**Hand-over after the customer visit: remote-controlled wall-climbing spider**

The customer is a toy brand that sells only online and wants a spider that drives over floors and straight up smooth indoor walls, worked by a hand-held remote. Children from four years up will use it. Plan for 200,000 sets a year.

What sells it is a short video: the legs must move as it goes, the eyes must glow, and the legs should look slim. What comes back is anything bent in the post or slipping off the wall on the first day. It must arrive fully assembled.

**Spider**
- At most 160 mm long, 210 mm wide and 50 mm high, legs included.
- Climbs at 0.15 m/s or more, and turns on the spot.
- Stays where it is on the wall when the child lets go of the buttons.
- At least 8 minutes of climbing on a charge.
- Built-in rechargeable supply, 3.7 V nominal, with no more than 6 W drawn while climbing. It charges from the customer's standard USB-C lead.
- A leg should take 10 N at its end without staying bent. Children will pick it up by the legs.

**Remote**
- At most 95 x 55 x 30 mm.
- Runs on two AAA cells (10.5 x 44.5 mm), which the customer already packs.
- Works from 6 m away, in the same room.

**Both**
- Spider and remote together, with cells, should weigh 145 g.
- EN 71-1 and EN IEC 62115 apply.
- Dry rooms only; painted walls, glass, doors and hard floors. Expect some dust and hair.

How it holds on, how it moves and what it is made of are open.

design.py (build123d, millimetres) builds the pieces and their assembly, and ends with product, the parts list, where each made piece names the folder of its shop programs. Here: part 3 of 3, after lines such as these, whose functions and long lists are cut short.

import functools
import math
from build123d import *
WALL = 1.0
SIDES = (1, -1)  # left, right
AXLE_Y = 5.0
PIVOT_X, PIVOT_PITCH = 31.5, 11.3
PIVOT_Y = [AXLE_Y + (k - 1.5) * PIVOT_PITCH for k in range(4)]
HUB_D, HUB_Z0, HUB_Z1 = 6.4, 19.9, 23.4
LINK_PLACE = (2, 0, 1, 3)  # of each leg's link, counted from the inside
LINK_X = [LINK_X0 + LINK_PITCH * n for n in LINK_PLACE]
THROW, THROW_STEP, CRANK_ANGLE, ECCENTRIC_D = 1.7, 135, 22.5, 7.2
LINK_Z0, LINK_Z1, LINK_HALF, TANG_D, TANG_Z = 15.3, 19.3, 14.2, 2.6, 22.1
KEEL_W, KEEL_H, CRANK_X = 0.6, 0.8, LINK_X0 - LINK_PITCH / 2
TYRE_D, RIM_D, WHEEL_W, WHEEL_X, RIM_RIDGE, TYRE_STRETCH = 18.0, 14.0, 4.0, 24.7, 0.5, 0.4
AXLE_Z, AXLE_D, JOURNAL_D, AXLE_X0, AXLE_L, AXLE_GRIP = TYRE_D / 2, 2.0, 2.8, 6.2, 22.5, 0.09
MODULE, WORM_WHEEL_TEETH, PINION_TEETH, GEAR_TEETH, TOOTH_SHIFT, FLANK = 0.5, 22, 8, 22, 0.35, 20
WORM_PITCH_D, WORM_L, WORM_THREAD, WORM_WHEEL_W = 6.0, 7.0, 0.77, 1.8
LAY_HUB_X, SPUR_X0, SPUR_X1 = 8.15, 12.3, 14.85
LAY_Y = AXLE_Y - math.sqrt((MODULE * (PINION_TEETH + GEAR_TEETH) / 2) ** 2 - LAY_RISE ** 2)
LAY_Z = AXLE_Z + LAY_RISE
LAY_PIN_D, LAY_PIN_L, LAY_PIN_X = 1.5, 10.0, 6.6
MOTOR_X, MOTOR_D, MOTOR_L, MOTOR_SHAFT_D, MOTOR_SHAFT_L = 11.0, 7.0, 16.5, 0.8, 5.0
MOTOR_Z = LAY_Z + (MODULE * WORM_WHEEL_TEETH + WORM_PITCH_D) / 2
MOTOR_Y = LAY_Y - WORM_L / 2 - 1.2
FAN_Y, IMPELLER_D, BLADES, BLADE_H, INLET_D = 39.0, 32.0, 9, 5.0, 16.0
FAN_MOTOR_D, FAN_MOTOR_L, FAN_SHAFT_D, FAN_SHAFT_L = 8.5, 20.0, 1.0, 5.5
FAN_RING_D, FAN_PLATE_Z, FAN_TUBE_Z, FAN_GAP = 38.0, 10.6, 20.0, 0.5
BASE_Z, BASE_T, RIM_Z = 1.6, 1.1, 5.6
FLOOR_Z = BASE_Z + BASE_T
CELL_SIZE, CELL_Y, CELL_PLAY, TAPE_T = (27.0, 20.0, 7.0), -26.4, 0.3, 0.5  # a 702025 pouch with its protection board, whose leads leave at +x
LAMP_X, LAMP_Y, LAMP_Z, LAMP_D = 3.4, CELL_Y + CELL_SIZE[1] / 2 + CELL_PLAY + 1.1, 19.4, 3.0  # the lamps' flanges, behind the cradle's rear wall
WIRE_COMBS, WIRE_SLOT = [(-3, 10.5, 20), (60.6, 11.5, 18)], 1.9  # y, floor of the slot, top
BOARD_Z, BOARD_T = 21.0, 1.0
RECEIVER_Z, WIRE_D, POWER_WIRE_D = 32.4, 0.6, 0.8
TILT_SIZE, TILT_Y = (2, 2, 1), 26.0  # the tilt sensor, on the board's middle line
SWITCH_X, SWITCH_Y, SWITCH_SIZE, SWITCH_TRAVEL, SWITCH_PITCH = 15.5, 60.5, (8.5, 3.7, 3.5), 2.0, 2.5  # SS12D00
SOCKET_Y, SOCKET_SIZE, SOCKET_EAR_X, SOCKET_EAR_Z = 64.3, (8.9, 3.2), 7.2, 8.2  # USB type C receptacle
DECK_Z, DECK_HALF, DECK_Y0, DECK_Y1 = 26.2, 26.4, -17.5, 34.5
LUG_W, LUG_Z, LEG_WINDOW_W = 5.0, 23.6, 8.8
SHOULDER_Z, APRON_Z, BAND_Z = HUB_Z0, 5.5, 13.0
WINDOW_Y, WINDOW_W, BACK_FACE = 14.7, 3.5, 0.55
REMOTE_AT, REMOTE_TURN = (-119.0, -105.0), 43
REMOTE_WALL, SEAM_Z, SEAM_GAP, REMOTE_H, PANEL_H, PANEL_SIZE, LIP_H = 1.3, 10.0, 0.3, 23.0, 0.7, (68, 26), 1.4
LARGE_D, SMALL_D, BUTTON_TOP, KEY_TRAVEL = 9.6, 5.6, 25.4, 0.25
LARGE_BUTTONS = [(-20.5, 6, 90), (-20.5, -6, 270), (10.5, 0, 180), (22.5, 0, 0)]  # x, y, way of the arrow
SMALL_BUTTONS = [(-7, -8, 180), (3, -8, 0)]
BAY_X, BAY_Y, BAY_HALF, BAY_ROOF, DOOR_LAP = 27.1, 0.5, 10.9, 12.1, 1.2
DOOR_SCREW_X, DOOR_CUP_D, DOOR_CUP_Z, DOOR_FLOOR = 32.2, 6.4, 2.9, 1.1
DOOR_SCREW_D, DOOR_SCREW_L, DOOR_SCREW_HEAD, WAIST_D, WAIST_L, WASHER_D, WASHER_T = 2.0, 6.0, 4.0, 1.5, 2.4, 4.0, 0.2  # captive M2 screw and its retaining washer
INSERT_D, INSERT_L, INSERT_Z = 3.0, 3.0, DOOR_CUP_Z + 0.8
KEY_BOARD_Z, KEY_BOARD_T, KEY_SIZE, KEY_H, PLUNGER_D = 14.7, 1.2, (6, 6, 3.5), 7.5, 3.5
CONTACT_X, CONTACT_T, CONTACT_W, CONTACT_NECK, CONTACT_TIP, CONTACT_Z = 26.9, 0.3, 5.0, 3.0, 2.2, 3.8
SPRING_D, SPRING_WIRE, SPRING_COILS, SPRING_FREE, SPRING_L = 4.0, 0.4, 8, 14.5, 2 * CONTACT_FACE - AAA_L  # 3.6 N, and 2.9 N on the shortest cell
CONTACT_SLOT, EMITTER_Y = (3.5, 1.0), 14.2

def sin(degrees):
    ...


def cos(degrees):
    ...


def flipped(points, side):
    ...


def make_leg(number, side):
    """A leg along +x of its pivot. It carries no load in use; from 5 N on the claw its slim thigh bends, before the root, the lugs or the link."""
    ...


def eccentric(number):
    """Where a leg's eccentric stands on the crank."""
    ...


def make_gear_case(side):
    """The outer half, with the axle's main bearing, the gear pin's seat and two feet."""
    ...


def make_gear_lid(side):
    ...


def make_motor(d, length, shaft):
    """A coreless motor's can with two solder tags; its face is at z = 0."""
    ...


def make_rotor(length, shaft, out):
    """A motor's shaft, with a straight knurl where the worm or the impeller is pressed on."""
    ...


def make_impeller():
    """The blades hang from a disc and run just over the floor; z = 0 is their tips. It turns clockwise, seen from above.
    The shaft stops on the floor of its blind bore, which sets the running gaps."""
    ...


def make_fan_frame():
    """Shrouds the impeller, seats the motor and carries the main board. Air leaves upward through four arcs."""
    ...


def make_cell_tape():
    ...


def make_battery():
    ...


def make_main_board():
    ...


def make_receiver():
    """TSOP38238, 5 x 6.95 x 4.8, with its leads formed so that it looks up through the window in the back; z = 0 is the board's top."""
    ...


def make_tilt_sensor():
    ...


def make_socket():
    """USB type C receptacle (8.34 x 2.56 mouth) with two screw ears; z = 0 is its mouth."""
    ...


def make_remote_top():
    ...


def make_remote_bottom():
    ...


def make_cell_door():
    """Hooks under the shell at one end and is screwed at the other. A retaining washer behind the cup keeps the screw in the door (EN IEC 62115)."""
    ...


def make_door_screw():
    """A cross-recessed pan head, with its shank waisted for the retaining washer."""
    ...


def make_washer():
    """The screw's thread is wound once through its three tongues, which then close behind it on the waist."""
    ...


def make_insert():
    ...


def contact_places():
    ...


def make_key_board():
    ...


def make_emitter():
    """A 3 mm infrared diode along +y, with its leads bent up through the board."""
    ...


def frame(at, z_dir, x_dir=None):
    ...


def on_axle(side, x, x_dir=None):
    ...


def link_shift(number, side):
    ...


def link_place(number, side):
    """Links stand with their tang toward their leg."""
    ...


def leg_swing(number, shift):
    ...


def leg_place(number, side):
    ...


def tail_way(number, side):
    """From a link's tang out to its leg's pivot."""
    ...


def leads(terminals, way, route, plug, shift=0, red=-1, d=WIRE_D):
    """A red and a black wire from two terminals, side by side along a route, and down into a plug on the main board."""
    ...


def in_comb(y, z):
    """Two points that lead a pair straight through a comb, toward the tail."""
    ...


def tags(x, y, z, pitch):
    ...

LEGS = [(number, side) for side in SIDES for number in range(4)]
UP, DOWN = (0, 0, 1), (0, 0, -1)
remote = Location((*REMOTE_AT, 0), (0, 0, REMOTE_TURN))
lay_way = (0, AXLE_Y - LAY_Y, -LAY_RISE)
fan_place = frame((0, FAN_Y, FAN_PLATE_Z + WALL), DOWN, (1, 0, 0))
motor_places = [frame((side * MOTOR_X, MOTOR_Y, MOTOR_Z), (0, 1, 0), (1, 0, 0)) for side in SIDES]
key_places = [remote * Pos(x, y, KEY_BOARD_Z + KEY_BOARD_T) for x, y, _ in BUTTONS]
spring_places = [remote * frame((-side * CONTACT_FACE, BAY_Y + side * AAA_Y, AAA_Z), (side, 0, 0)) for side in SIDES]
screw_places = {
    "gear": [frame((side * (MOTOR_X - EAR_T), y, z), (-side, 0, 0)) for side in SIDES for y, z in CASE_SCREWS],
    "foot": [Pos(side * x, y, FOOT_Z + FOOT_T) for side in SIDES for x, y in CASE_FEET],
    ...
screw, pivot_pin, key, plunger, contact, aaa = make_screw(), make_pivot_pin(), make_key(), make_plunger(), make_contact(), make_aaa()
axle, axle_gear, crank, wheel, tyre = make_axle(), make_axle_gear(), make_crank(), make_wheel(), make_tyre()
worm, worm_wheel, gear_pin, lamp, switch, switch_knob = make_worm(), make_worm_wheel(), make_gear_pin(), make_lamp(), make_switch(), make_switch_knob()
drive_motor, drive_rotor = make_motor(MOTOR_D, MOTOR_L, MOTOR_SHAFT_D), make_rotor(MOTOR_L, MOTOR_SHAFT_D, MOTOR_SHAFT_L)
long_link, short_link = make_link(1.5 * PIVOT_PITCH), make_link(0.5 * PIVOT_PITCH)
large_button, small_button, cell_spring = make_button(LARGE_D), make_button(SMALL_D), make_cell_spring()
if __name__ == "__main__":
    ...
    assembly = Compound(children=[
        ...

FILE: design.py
        leg_place(2, 1) * make_leg(2, 1),  # Left third leg-1
        leg_place(3, 1) * make_leg(3, 1),  # Left rear leg-1
        leg_place(0, -1) * make_leg(0, -1),  # Right front leg-1
        leg_place(1, -1) * make_leg(1, -1),  # Right second leg-1
        leg_place(2, -1) * make_leg(2, -1),  # Right third leg-1
        leg_place(3, -1) * make_leg(3, -1),  # Right rear leg-1
        *[Pos(side * PIVOT_X, PIVOT_Y[number], DECK_Z) * pivot_pin for number, side in LEGS],  # Pivot pin
        *[link_place(number, side) * long_link for side in SIDES for number in (0, 3)],  # Long link
        *[link_place(number, side) * short_link for side in SIDES for number in (1, 2)],  # Short link
        Location() * make_gear_case(1),  # Left gear case-1
        Location() * make_gear_lid(1),  # Left gear lid-1
        Location() * make_gear_case(-1),  # Right gear case-1
        Location() * make_gear_lid(-1),  # Right gear lid-1
        *[place * drive_motor for place in motor_places],  # Drive motor
        *[place * drive_rotor for place in motor_places],  # Drive rotor
        *[frame((side * MOTOR_X, LAY_Y - WORM_L / 2, MOTOR_Z), (0, 1, 0), DOWN) * worm for side in SIDES],  # Worm
        *[frame((side * MOTOR_X, LAY_Y, LAY_Z), (side, 0, 0), lay_way) * worm_wheel for side in SIDES],  # Worm wheel
        *[frame((side * LAY_PIN_X, LAY_Y, LAY_Z), (side, 0, 0)) * gear_pin for side in SIDES],  # Gear pin
        *[on_axle(side, AXLE_X0) * axle for side in SIDES],  # Axle
        *[on_axle(side, SPUR_X0, -Vector(lay_way)) * axle_gear for side in SIDES],  # Axle gear
        *[on_axle(side, CRANK_X) * crank for side in SIDES],  # Crank
        *[on_axle(side, WHEEL_X) * wheel for side in SIDES],  # Wheel
        *[on_axle(side, WHEEL_X) * tyre for side in SIDES],  # Tyre
        Location() * make_fan_frame(),  # Fan frame-1
        fan_place * make_motor(FAN_MOTOR_D, FAN_MOTOR_L, FAN_SHAFT_D),  # Fan motor-1
        fan_place * make_rotor(FAN_MOTOR_L, FAN_SHAFT_D, FAN_SHAFT_L),  # Fan rotor-1
        Pos(0, FAN_Y, FLOOR_Z + FAN_GAP) * make_impeller(),  # Impeller-1
        Pos(0, CELL_Y, FLOOR_Z) * make_cell_tape(),  # Battery tape-1
        Pos(0, CELL_Y, FLOOR_Z + TAPE_T) * make_battery(),  # Battery-1
        Pos(0, 0, BOARD_Z) * make_main_board(),  # Main board-1
        Pos(0, WINDOW_Y, BOARD_Z + BOARD_T) * make_receiver(),  # Infrared receiver-1
        Pos(0, TILT_Y, BOARD_Z + BOARD_T) * make_tilt_sensor(),  # Tilt sensor-1
        *[frame((side * LAMP_X, LAMP_Y + 1, LAMP_Z), (0, -1, 0), UP) * lamp for side in SIDES],  # Eye LED
        *[Pos(side * SWITCH_X, SWITCH_Y, FLOOR_Z) * switch for side in SIDES],  # Slide switch
        *[Pos(side * SWITCH_X + SWITCH_TRAVEL / 2, SWITCH_Y, FLOOR_Z) * switch_knob for side in SIDES],  # Switch knob
        Pos(0, SOCKET_Y, BASE_Z) * make_socket(),  # Charging socket-1
        remote * make_remote_top(),  # Remote top-1
        remote * make_remote_bottom(),  # Remote bottom-1
        remote * make_cell_door(),  # Cell door-1
        remote * Pos(0, 0, KEY_BOARD_Z) * make_key_board(),  # Key board-1
        remote * Pos(0, EMITTER_Y, SEAM_Z) * make_emitter(),  # Infrared LED-1
        *[place * key for place in key_places],  # Key switch
        *[place * plunger for place in key_places],  # Key plunger
        *[remote * Location((x, y, 0), (0, 0, arrow)) * large_button for x, y, arrow in LARGE_BUTTONS],  # Large button
        *[remote * Location((x, y, 0), (0, 0, arrow)) * small_button for x, y, arrow in SMALL_BUTTONS],  # Small button
        *[remote * frame((x - CONTACT_T / 2, y, KEY_BOARD_Z), (1, 0, 0), (0, 1, 0)) * contact for x, y in contact_places()],  # Cell contact
        *[place * cell_spring for place in spring_places],  # Cell spring
        *[place * Pos(0, 0, SPRING_L) * aaa for place in spring_places],  # AAA cell
        remote * frame((DOOR_SCREW_X, BAY_Y, INSERT_Z), DOWN) * make_insert(),  # Door insert-1
        remote * frame((DOOR_SCREW_X, BAY_Y, DOOR_CUP_Z - DOOR_FLOOR), DOWN) * make_door_screw(),  # Door screw-1
        remote * Pos(DOOR_SCREW_X, BAY_Y, INSERT_Z - WASHER_T) * make_washer(),  # Retaining washer-1
        *[place * screw for places in screw_places.values() for place in places],  # Screw
    ])

    def copies(name, count):
        return [f"{name}-{k + 1}" for k in range(count)]

    def made(name, material, finish, folder=None, **more):
        return {name: {"folder": folder or name.lower().replace(" ", "_"), "material": material, "finish": finish, **more}}

    def bought(name, what, material, finish, grams):
        return {name: {"bought": what, "material": material, "finish": finish, "grams": grams}}

    def put(names, way, travel):
        return {"put": [names] if isinstance(names, str) else list(names), "from": list(way), "travel": travel}

    def first(*names):
        return {"put": list(names)}

    numbers = iter(copies("Screw", sum(map(len, screw_places.values()))))
    screws = {use: [next(numbers) for _ in places] for use, places in screw_places.items()}
    GREY, LIME, RED, BLACK, WHITE = "#4a4c52 plastic", "#a6d816 plastic", "#ee3a30 plastic", "black plastic", "white plastic"
    HAND = {1: "left", -1: "right"}
    legs = [f"{HAND[side]} {('front', 'second', 'third', 'rear')[number]} leg" for number, side in LEGS]
    links = [f"{name} link-{k + n}" for k in (0, 2) for name, n in (("Long", 1), ("Short", 1), ("Short", 2), ("Long", 2))]
    buttons = copies("Large button", 4) + copies("Small button", 2)
    keys = ["forward key", "back key", "left key", "right key", "left spin key", "right spin key"]
    DRIVE_MOTOR, FAN_MOTOR = "coreless motor 7 x 16.5, knurled shaft, 3.7 V 1 W, 16000 rpm", "coreless motor 8.5 x 20, knurled shaft, 3.7 V 4 W, 0.6 ohm, 39000 rpm without load"
    SWITCH, KEY = "slide switch SS12D00, 0.5 A", "tact switch 6 x 6 x 7.5 with its dome spring"

    pieces = {
        **made("Chassis", "ABS", LIME), **made("Waist cover", "ABS", LIME), **made("Head", "ABS", GREY), **made("Abdomen", "ABS", GREY),
        **made("Back plate", "ABS", RED), **made("Eye cluster", "PC", "#f01c08 plastic"),
        **made("Skirt", "PVC", BLACK, flexible=True),
        **{name: piece for leg in legs for name, piece in made(leg.capitalize(), "PP", GREY).items()},
        **made("Pivot pin", "cold-heading steel C10C", "nickel"), **made("Axle", "bolt steel 23MnB4", "nickel"),
        **made("Long link", "acetal (POM)", BLACK), **made("Short link", "acetal (POM)", BLACK), **made("Crank", "PA6", WHITE),
        **made("Left gear case", "acetal (POM)", BLACK), **made("Left gear lid", "acetal (POM)", BLACK),
        **made("Right gear case", "acetal (POM)", BLACK), **made("Right gear lid", "acetal (POM)", BLACK),
        **made("Worm", "acetal (POM)", WHITE), **made("Worm wheel", "PA6", WHITE), **made("Axle gear", "acetal (POM)", WHITE),
        **made("Wheel", "acetal (POM)", BLACK), **made("Tyre", "silicone", "black rubber"),
        **made("Fan frame", "PC-ABS", BLACK), **made("Impeller", "PA6", BLACK), **made("Battery tape", "foam", "white foam"), **made("Main board", "FR4", "green"),
        **made("Remote top", "ABS", GREY), **made("Remote bottom", "ABS", GREY), **made("Cell door", "ABS", GREY),
        **made("Large button", "ABS", RED), **made("Small button", "ABS", RED), **made("Key board", "FR4", "green"),
        **made("Cell contact", "steel DC01", "nickel"), **made("Cell spring", "spring steel", "nickel"),
        **bought("Drive motor", DRIVE_MOTOR, "steel", "nickel", 2.7), **bought("Drive rotor", DRIVE_MOTOR, "steel", "steel", 0.08),
        **bought("Fan motor", FAN_MOTOR, "steel", "nickel", 4.8), **bought("Fan rotor", FAN_MOTOR, "steel", "steel", 0.15),
        **bought("Battery", "lithium polymer cell 702025, 3.7 V 250 mAh 20C, 27 long with protection circuit and PTC thermistor in series", "aluminium", "aluminium", 7),
        **bought("Infrared receiver", "infrared receiver TSOP38238, 38 kHz", "plastic", BLACK, 0.3),
        **bought("Tilt sensor", "three-axis accelerometer 2 x 2 x 1, I2C", "plastic", BLACK, 0.01),
        **bought("Infrared LED", "infrared LED 3 mm, 940 nm, pulsed, 0.03 W", "plastic", "clear", 0.1),
        **bought("Slide switch", SWITCH, "steel", "steel", 0.3), **bought("Switch knob", SWITCH, "plastic", BLACK, 0.05),
        **bought("Key switch", KEY, "plastic", BLACK, 0.2), **bought("Key plunger", KEY, "plastic", BLACK, 0.1),
        **bought("Charging socket", "USB-C power socket with screw ears and CC resistors, 5 V", "steel", "steel", 0.8),
        "Eye LED": {"bought": "LED 3", "finish": RED}, "AAA cell": {"bought": "CELL AAA", "grams": 11}, "Gear pin": {"bought": "ISO2338 1.5x10"}, "Screw": {"bought": "TAPPING 1.7x6"},
        "Door insert": {"bought": "INSERT M2x3"},
        "Retaining washer": {"bought": "screw retaining washer M2, 4 x 0.2", "material": "spring steel", "finish": "blackened steel", "grams": 0.02, "flexible": True},
        "Door screw": {"bought": "captive pan head screw M2 x 6, waisted", "material": "steel", "finish": "zinc steel", "grams": 0.25,
                       "threads": [{"male": True, "d": DOOR_SCREW_D, "pitch": 0.4, "from": [0, 0, -WAIST_L], "to": [0, 0, -DOOR_SCREW_L]}]},
    }

    bodies = {"frame": ["Chassis-1"], "fan": ["Fan rotor-1", "Impeller-1"]}
    joins = [["Skirt-1", "Chassis-1", "glue"], ["Battery tape-1", "Chassis-1", "glue"], ["Battery-1", "Battery tape-1", "glue"], ["Back plate-1", "Abdomen-1", "glue"],
             ["Eye cluster-1", "Head-1", "glue"], ["Fan motor-1", "Fan frame-1", "glue"], ["Impeller-1", "Fan rotor-1", "press"],
             ["Infrared receiver-1", "Main board-1", "solder"], ["Tilt sensor-1", "Main board-1", "solder"], ["Infrared LED-1", "Key board-1", "solder"], ["Door insert-1", "Remote bottom-1", "press"],
             ["Cell spring-1", "Cell contact-2", "solder"], ["Cell spring-2", "Cell contact-3", "solder"],
             *([name, "Key board-1", "solder"] for name in copies("Key switch", 6) + copies("Cell contact", 4))]
    joints = [{"name": "fan", "type": "hinge", "on": "frame", "moves": "fan", "at": [0, FAN_Y, FAN_PLATE_Z], "axis": [0, 0, -1]}]
    # The wheels are rated through 60.5 : 1 at a third of the motor's power; each takes about 7 mN m and makes 0.17 m/s up a wall.
    drives = [{"joint": "fan", "by": ["Fan motor-1", "Fan rotor-1"], "rated": 0.001, "peak": 0.005, "speed": 27500 * 6}]
    stops, loops, couples, drive_units, link_stacks = [], [], [], [], []

    for n, side in enumerate(SIDES, 1):
        hand, inside, outside = HAND[side], (-side, 0, 0), (side, 0, 0)
        case, lid = f"{hand.capitalize()} gear case-1", f"{hand.capitalize()} gear lid-1"
        bodies |= {f"{hand} wheel": [f"{name}-{n}" for name in ("Axle", "Axle gear", "Crank", "Wheel", "Tyre")],
                   f"{hand} worm wheel": [f"Worm wheel-{n}"], f"{hand} worm": [f"Drive rotor-{n}", f"Worm-{n}"]}
        joins += [*([f"{name}-{n}", f"Axle-{n}", "press"] for name in ("Axle gear", "Crank", "Wheel")),
                  [f"Tyre-{n}", f"Wheel-{n}", "press"],  # stretched over the rim's ridge
                  [f"Drive motor-{n}", case, "press"],  # squeezed between the case and its screwed lid
                  [f"Worm-{n}", f"Drive rotor-{n}", "press"], [f"Eye LED-{n}", "Chassis-1", "glue"]]
        joints += [{"name": f"{hand} {name}", "type": "hinge", "on": "frame", "moves": f"{hand} {name}", "at": at, "axis": axis} for name, at, axis in (
            ("wheel", [side * WHEEL_X, AXLE_Y, AXLE_Z], [1, 0, 0]), ("worm wheel", [side * MOTOR_X, LAY_Y, LAY_Z], [1, 0, 0]), ("worm", [side * MOTOR_X, LAY_Y, MOTOR_Z], [0, 1, 0]))]
        couples += [{"follows": f"{hand} worm wheel", "drive": f"{hand} wheel", "ratio": -GEAR_TEETH / PINION_TEETH, "between": [f"Worm wheel-{n}", f"Axle gear-{n}"]},
                    {"follows": f"{hand} worm", "drive": f"{hand} worm wheel", "ratio": WORM_WHEEL_TEETH, "between": [f"Worm-{n}", f"Worm wheel-{n}"]}]
        drives.append({"joint": f"{hand} wheel", "by": [f"Drive motor-{n}", f"Drive rotor-{n}"], "rated": 0.008, "peak": 0.018, "speed": 240 * 6})
        name = ("power switch", "floor or wall switch")[n - 1]
        bodies[name] = [f"Switch knob-{n}"]
        joints.append({"name": name, "type": "slide", "on": "frame", "moves": name, "at": [side * SWITCH_X, SWITCH_Y, FLOOR_Z], "axis": [1, 0, 0],
                       "range": [-SWITCH_TRAVEL, 0], "holds_by": [f"Slide switch-{n}", f"Switch knob-{n}"]})
        stops += [{"joint": name, "at": at, "between": [f"Switch knob-{n}", f"Slide switch-{n}"]} for at in (-SWITCH_TRAVEL, 0)]
        drive_units += [
            {"group": f"{hand} axle", "steps": [first(f"Axle-{n}"), put(f"Axle gear-{n}", inside, 12)]},
            {"group": f"{hand} motor", "steps": [first(f"Drive motor-{n}", f"Drive rotor-{n}"), put(f"Worm-{n}", (0, 1, 0), 8)]},
            {"group": f"{hand} tyre", "steps": [first(f"Wheel-{n}"), put(f"Tyre-{n}", outside, 8)]},
            {"group": f"{hand} drive", "steps": [
                first(case), put(f"Gear pin-{n}", inside, 14), put(f"@{hand} axle", inside, 22), put(f"Worm wheel-{n}", inside, 14), put(f"@{hand} motor", inside, 14),
                put(lid, inside, 12), put(screws["gear"][2 * n - 2:2 * n], inside, 12), put(f"Crank-{n}", outside, 14), put(f"@{hand} tyre", outside, 8)]},
            put(f"@{hand} drive", UP, 30)]
        stack = [links[4 * n - 4 + LINK_PLACE.index(place)] for place in range(4)]
        link_stacks += [{"group": f"{hand} links", "steps": [first(stack[0]), *(put(link, outside, 6) for link in stack[1:])]}, put(f"@{hand} links", UP, 25)]

    for k, ((number, side), leg, link) in enumerate(zip(LEGS, legs, links), 1):
        shift, x, y, yoke = link_shift(number, side), side * LINK_X[number], PIVOT_Y[number], leg.replace("leg", "link")
        swing = sorted(side * (leg_swing(number, end) - leg_swing(number, shift)) for end in (THROW, -THROW))
        bodies |= {leg: [f"{leg.capitalize()}-1", f"Pivot pin-{k}"], yoke: [link]}
        joins.append([f"Pivot pin-{k}", f"{leg.capitalize()}-1", "press"])
        joints += [{"name": yoke, "type": "slide", "on": "frame", "moves": yoke, "at": [x, AXLE_Y, LINK_Z1], "axis": [0, 1, 0], "range": [-THROW - shift, THROW - shift]},
                   {"name": leg, "type": "hinge", "on": "frame", "moves": leg, "at": [side * PIVOT_X, y, LUG_Z], "axis": [0, 0, 1], "range": swing}]
        loops += [{"type": "slot", "between": [yoke, f"{HAND[side]} wheel"], "at": [x, AXLE_Y + shift, AXLE_Z + eccentric(number)[1]], "axis": [1, 0, 0], "along": [0, 0, 1]},
                  {"type": "slot", "between": [leg, yoke], "at": [x, y + shift, (HUB_Z0 + TANG_Z) / 2], "axis": [0, 0, 1], "along": tail_way(number, side)}]

    for k, (name, button, place) in enumerate(zip(keys, buttons, key_places), 1):
        unit = [f"Key switch-{k}", f"Key plunger-{k}"]
        bodies[name] = [unit[1], button]
        joins.append([button, unit[1], "rests"])
        joints.append({"name": name, "type": "slide", "on": "frame", "moves": name, "at": list(place.position), "axis": [0, 0, -1], "range": [0, KEY_TRAVEL], "holds_by": unit})
        stops += [{"joint": name, "at": at, "between": unit[::-1]} for at in (0, KEY_TRAVEL)]

    remote_way = lambda x, y: [x * cos(REMOTE_TURN) - y * sin(REMOTE_TURN), x * sin(REMOTE_TURN) + y * cos(REMOTE_TURN), 0]
    order = [
        first("Chassis-1"), put("Battery tape-1", UP, 12), put("Battery-1", UP, 12),
        *(put([f"Slide switch-{n}", f"Switch knob-{n}"], UP, 12) for n in (1, 2)), put("Charging socket-1", UP, 14), put(screws["socket"], UP, 14),
        *drive_units, put(screws["foot"], UP, 25), *link_stacks,
        {"group": "fan unit", "steps": [first("Fan frame-1"), put(["Fan motor-1", "Fan rotor-1"], UP, 22), put("Impeller-1", DOWN, 12)]},
        put("@fan unit", UP, 30), put(screws["fan"], UP, 25),
        {"group": "controller", "steps": [first("Main board-1"), put("Tilt sensor-1", UP, 6), put("Infrared receiver-1", UP, 6)]}, put("@controller", UP, 16), put(screws["board"], UP, 16),
        put(copies("Eye LED", 2), UP, 8),  # every lead is now laid in the combs and plugged in; none hangs on the cover, the head or the abdomen
        put("Waist cover-1", UP, 40), put(screws["cup"][:4], DOWN, 12),
        *(put(f"{leg.capitalize()}-1", tail_way(*each), 16) for leg, each in zip(legs, LEGS)), put(copies("Pivot pin", 8), UP, 20),
        {"group": "head", "steps": [first("Head-1"), {"put": ["Eye cluster-1"], "path": [[0, 9, 0], [0, 0, -7], [0, 30, 0]]}]},
        put("@head", UP, 40), put(screws["cup"][4:6], DOWN, 12), put(screws["shell"][0], UP, 12),
        {"group": "back", "steps": [first("Abdomen-1"), put("Back plate-1", DOWN, 42)]},
        put("@back", UP, 42), put(screws["cup"][6:], DOWN, 12), put(screws["shell"][1:], UP, 14), put("Skirt-1", DOWN, 5),
        {"group": "keys", "steps": [first("Key board-1"), *(put([f"Key switch-{k}", f"Key plunger-{k}"], UP, 5) for k in range(1, 7)),
                                    put(copies("Cell contact", 4), DOWN, 6), put(copies("Cell spring", 2), DOWN, 8), put("Infrared LED-1", DOWN, 6)]},
        {"group": "bay", "steps": [first("Remote bottom-1"), put("Door insert-1", DOWN, 8)]},
        {"group": "remote", "steps": [
            first("Remote top-1"), put(buttons, DOWN, 18), put("@keys", DOWN, 20), put(screws["key board"], DOWN, 16), put("@bay", DOWN, 16), put(screws["remote"], DOWN, 18),
            put(copies("AAA cell", 2), DOWN, 14), put("Retaining washer-1", DOWN, 6),
            {"put": ["Cell door-1"], "turn": {"at": list((remote * Pos(-BAY_X - DOOR_LAP, BAY_Y, REMOTE_WALL)).position), "axis": remote_way(0, 1), "angle": 12},
             "path": [remote_way(2.5, 0), [0, 0, -8]]}, put("Door screw-1", DOWN, 10)]},
        put("@remote", UP, 10),
    ]

    # Spider: one rail, 3.7 V, from the protected cell through plug J1: 1.5 A when climbing, which lasts 10 minutes, and 2.4 A with both
    # wheels stalled. The socket and both switches share plug J5. The power switch works the high-side MOSFET Q1, so it cuts every drive.
    # The socket's 5 V reaches the MCP73832 charger, set to 256 mA. An ATtiny806, fed through diodes from the rail or the socket, reads the
    # receiver (which has an RC filter), the floor or wall switch, the socket's voltage and the charger's state. It runs both wheel motors through
    # two DRV8837 bridges (J3, J4; 0.2 A each when climbing, 0.6 A stalled), the fan through the MOSFET Q2 (J8; ramped up, and pulsed to 3.3 V
    # and 1.2 A) and the two eyes through their resistors (J2; 7 mA each). With the lead in, all motors stay off, and the eyes blink until the
    # cell is full. There are no encoders or brakes.
    # A 0.22 ohm shunt under each bridge shows the controller that motor's current; after half a second at 0.4 A it cuts the motor off until the
    # key is let go. It also reads the rail's voltage: from 3.4 V down it takes over from the remote and, by the tilt sensor (I2C, on a 3 V
    # regulator of its own), turns the head down and drives to the floor.
    # Remote: 3 V from two AAA cells, whose contacts are soldered into the key board, for an ATtiny404, six keys and the infrared LED (65 mA pulses).
    motor_tag_y, switch_tag_z, lamp_comb = MOTOR_Y - MOTOR_L - 0.8, FLOOR_Z + SWITCH_SIZE[2] + 1.6, LAMP_Y - 0.5
    waist_comb, tail_comb = (y for y, *_ in WIRE_COMBS)
    cables = [
        *leads([(CELL_SIZE[0] / 2, CELL_Y + side, 7.2) for side in SIDES], (1, 0, 0),
               [(16.2, -27.4, 9.6), (14, -28.2, 12), (7, -25.4, 11.2), (1.4, -20.6, 11), *in_comb(lamp_comb, 10.9), *in_comb(waist_comb, 11.2), (1, 5, 14.5), (2.6, 7.4, 22), (4.8, 8.8, 29), (7.8, 12, 32)],
               "battery", d=POWER_WIRE_D),
        *(wire for side, z, shift in zip(SIDES, (12.2, 13.2), (-0.5, 0)) for wire in leads(
            tags(side * MOTOR_X, motor_tag_y, MOTOR_Z, 2.2), (0, -1, 0),
            flipped([(10, -27.4, 17), (6.4, -26.4, 14.2), (1.4, -21, z), *in_comb(lamp_comb, z), *in_comb(waist_comb, z), (2, 3, 16.5), (4.2, 5.6, 22.6), (7.6, 7.2, 25.4), (12.6, 9, 26), (15.8, 14, 28), (14, 19.8, 29.8)], side),
            f"{HAND[side]} motor", shift)),
        *(wire for side, z in zip(SIDES, (18.8, 17.8)) for wire in leads(
            [(side * LAMP_X, LAMP_Y + 5, LAMP_Z + way * 1.25) for way in SIDES], (0, 1, 0),
            [(side * 2, -7, z), *in_comb(waist_comb, z), (-0.8, 2, z + 3.2), (side - 3.6, 5.6, 26), (side - 7.4, 10, 29.4)], "eyes", side, side)),
        *leads(tags(0, FAN_Y, FAN_PLATE_Z + WALL + FAN_MOTOR_L + 0.8, 2.2), UP, [(-3.6, 37.4, 36.6), (-9.6, 36, 33.8)], "fan", 0, 1, POWER_WIRE_D),
        *(wire for side, z in zip(SIDES, (14.6, 15.6)) for wire in leads(
            tags(side * SWITCH_X + SWITCH_PITCH / 2, SWITCH_Y, switch_tag_z, SWITCH_PITCH), UP,
            [*flipped([(14.6, 59.8, 11.4), (9, 61.8, 14), (3.2, 63.6, z)], side), *in_comb(tail_comb, z)[::-1], (3.4 + 1.6 * side, 55, 21), (9.4 + 2 * side, 49.6, 28.8)], "tail", 2 * side)),
        *leads(tags(0, SOCKET_Y, SOCKET_EAR_Z + 2.4, 2.2), UP, [*in_comb(tail_comb, 13.2)[::-1], (3.4, 54.6, 20.2), (9.4, 49.6, 28.8)], "tail", 0, 1),
    ]

    product = {
        "name": "Remote-controlled wall-climbing spider",
        "yearly": 200000,
        "pieces": pieces, "bodies": bodies, "joins": joins, "joints": joints, "stops": stops, "loops": loops, "couples": couples, "drives": drives,
        "rolls": {"along": [0, -1, 0], "wheels": [["left wheel", "Tyre-1"], ["right wheel", "Tyre-2"]]},
        "cables": cables, "order": order, "beside": ["Remote bottom-1"],
        "show": [{"light": True, "seconds": 0.5}, {"move": {"forward key": KEY_TRAVEL, "fan": 720}, "seconds": 0.5},
                 {"move": {"roll": 110, "fan": 4320}, "seconds": 3, "steady": True},
                 {"move": {"forward key": 0, "back key": KEY_TRAVEL, "fan": 4680}, "seconds": 0.3}, {"move": {"roll": 30, "fan": 7200}, "seconds": 2, "steady": True}],
        "spec": {"grams": 145, "volts": 3.7, "watts": 6,
                 "flows": [{"of": "air", "bar": 0.01, "in": [4.6, FAN_Y + 2.7, BASE_Z + BASE_T / 2], "out": [34, FAN_Y, APRON_Z + 1], "bore": 2}]},
    }
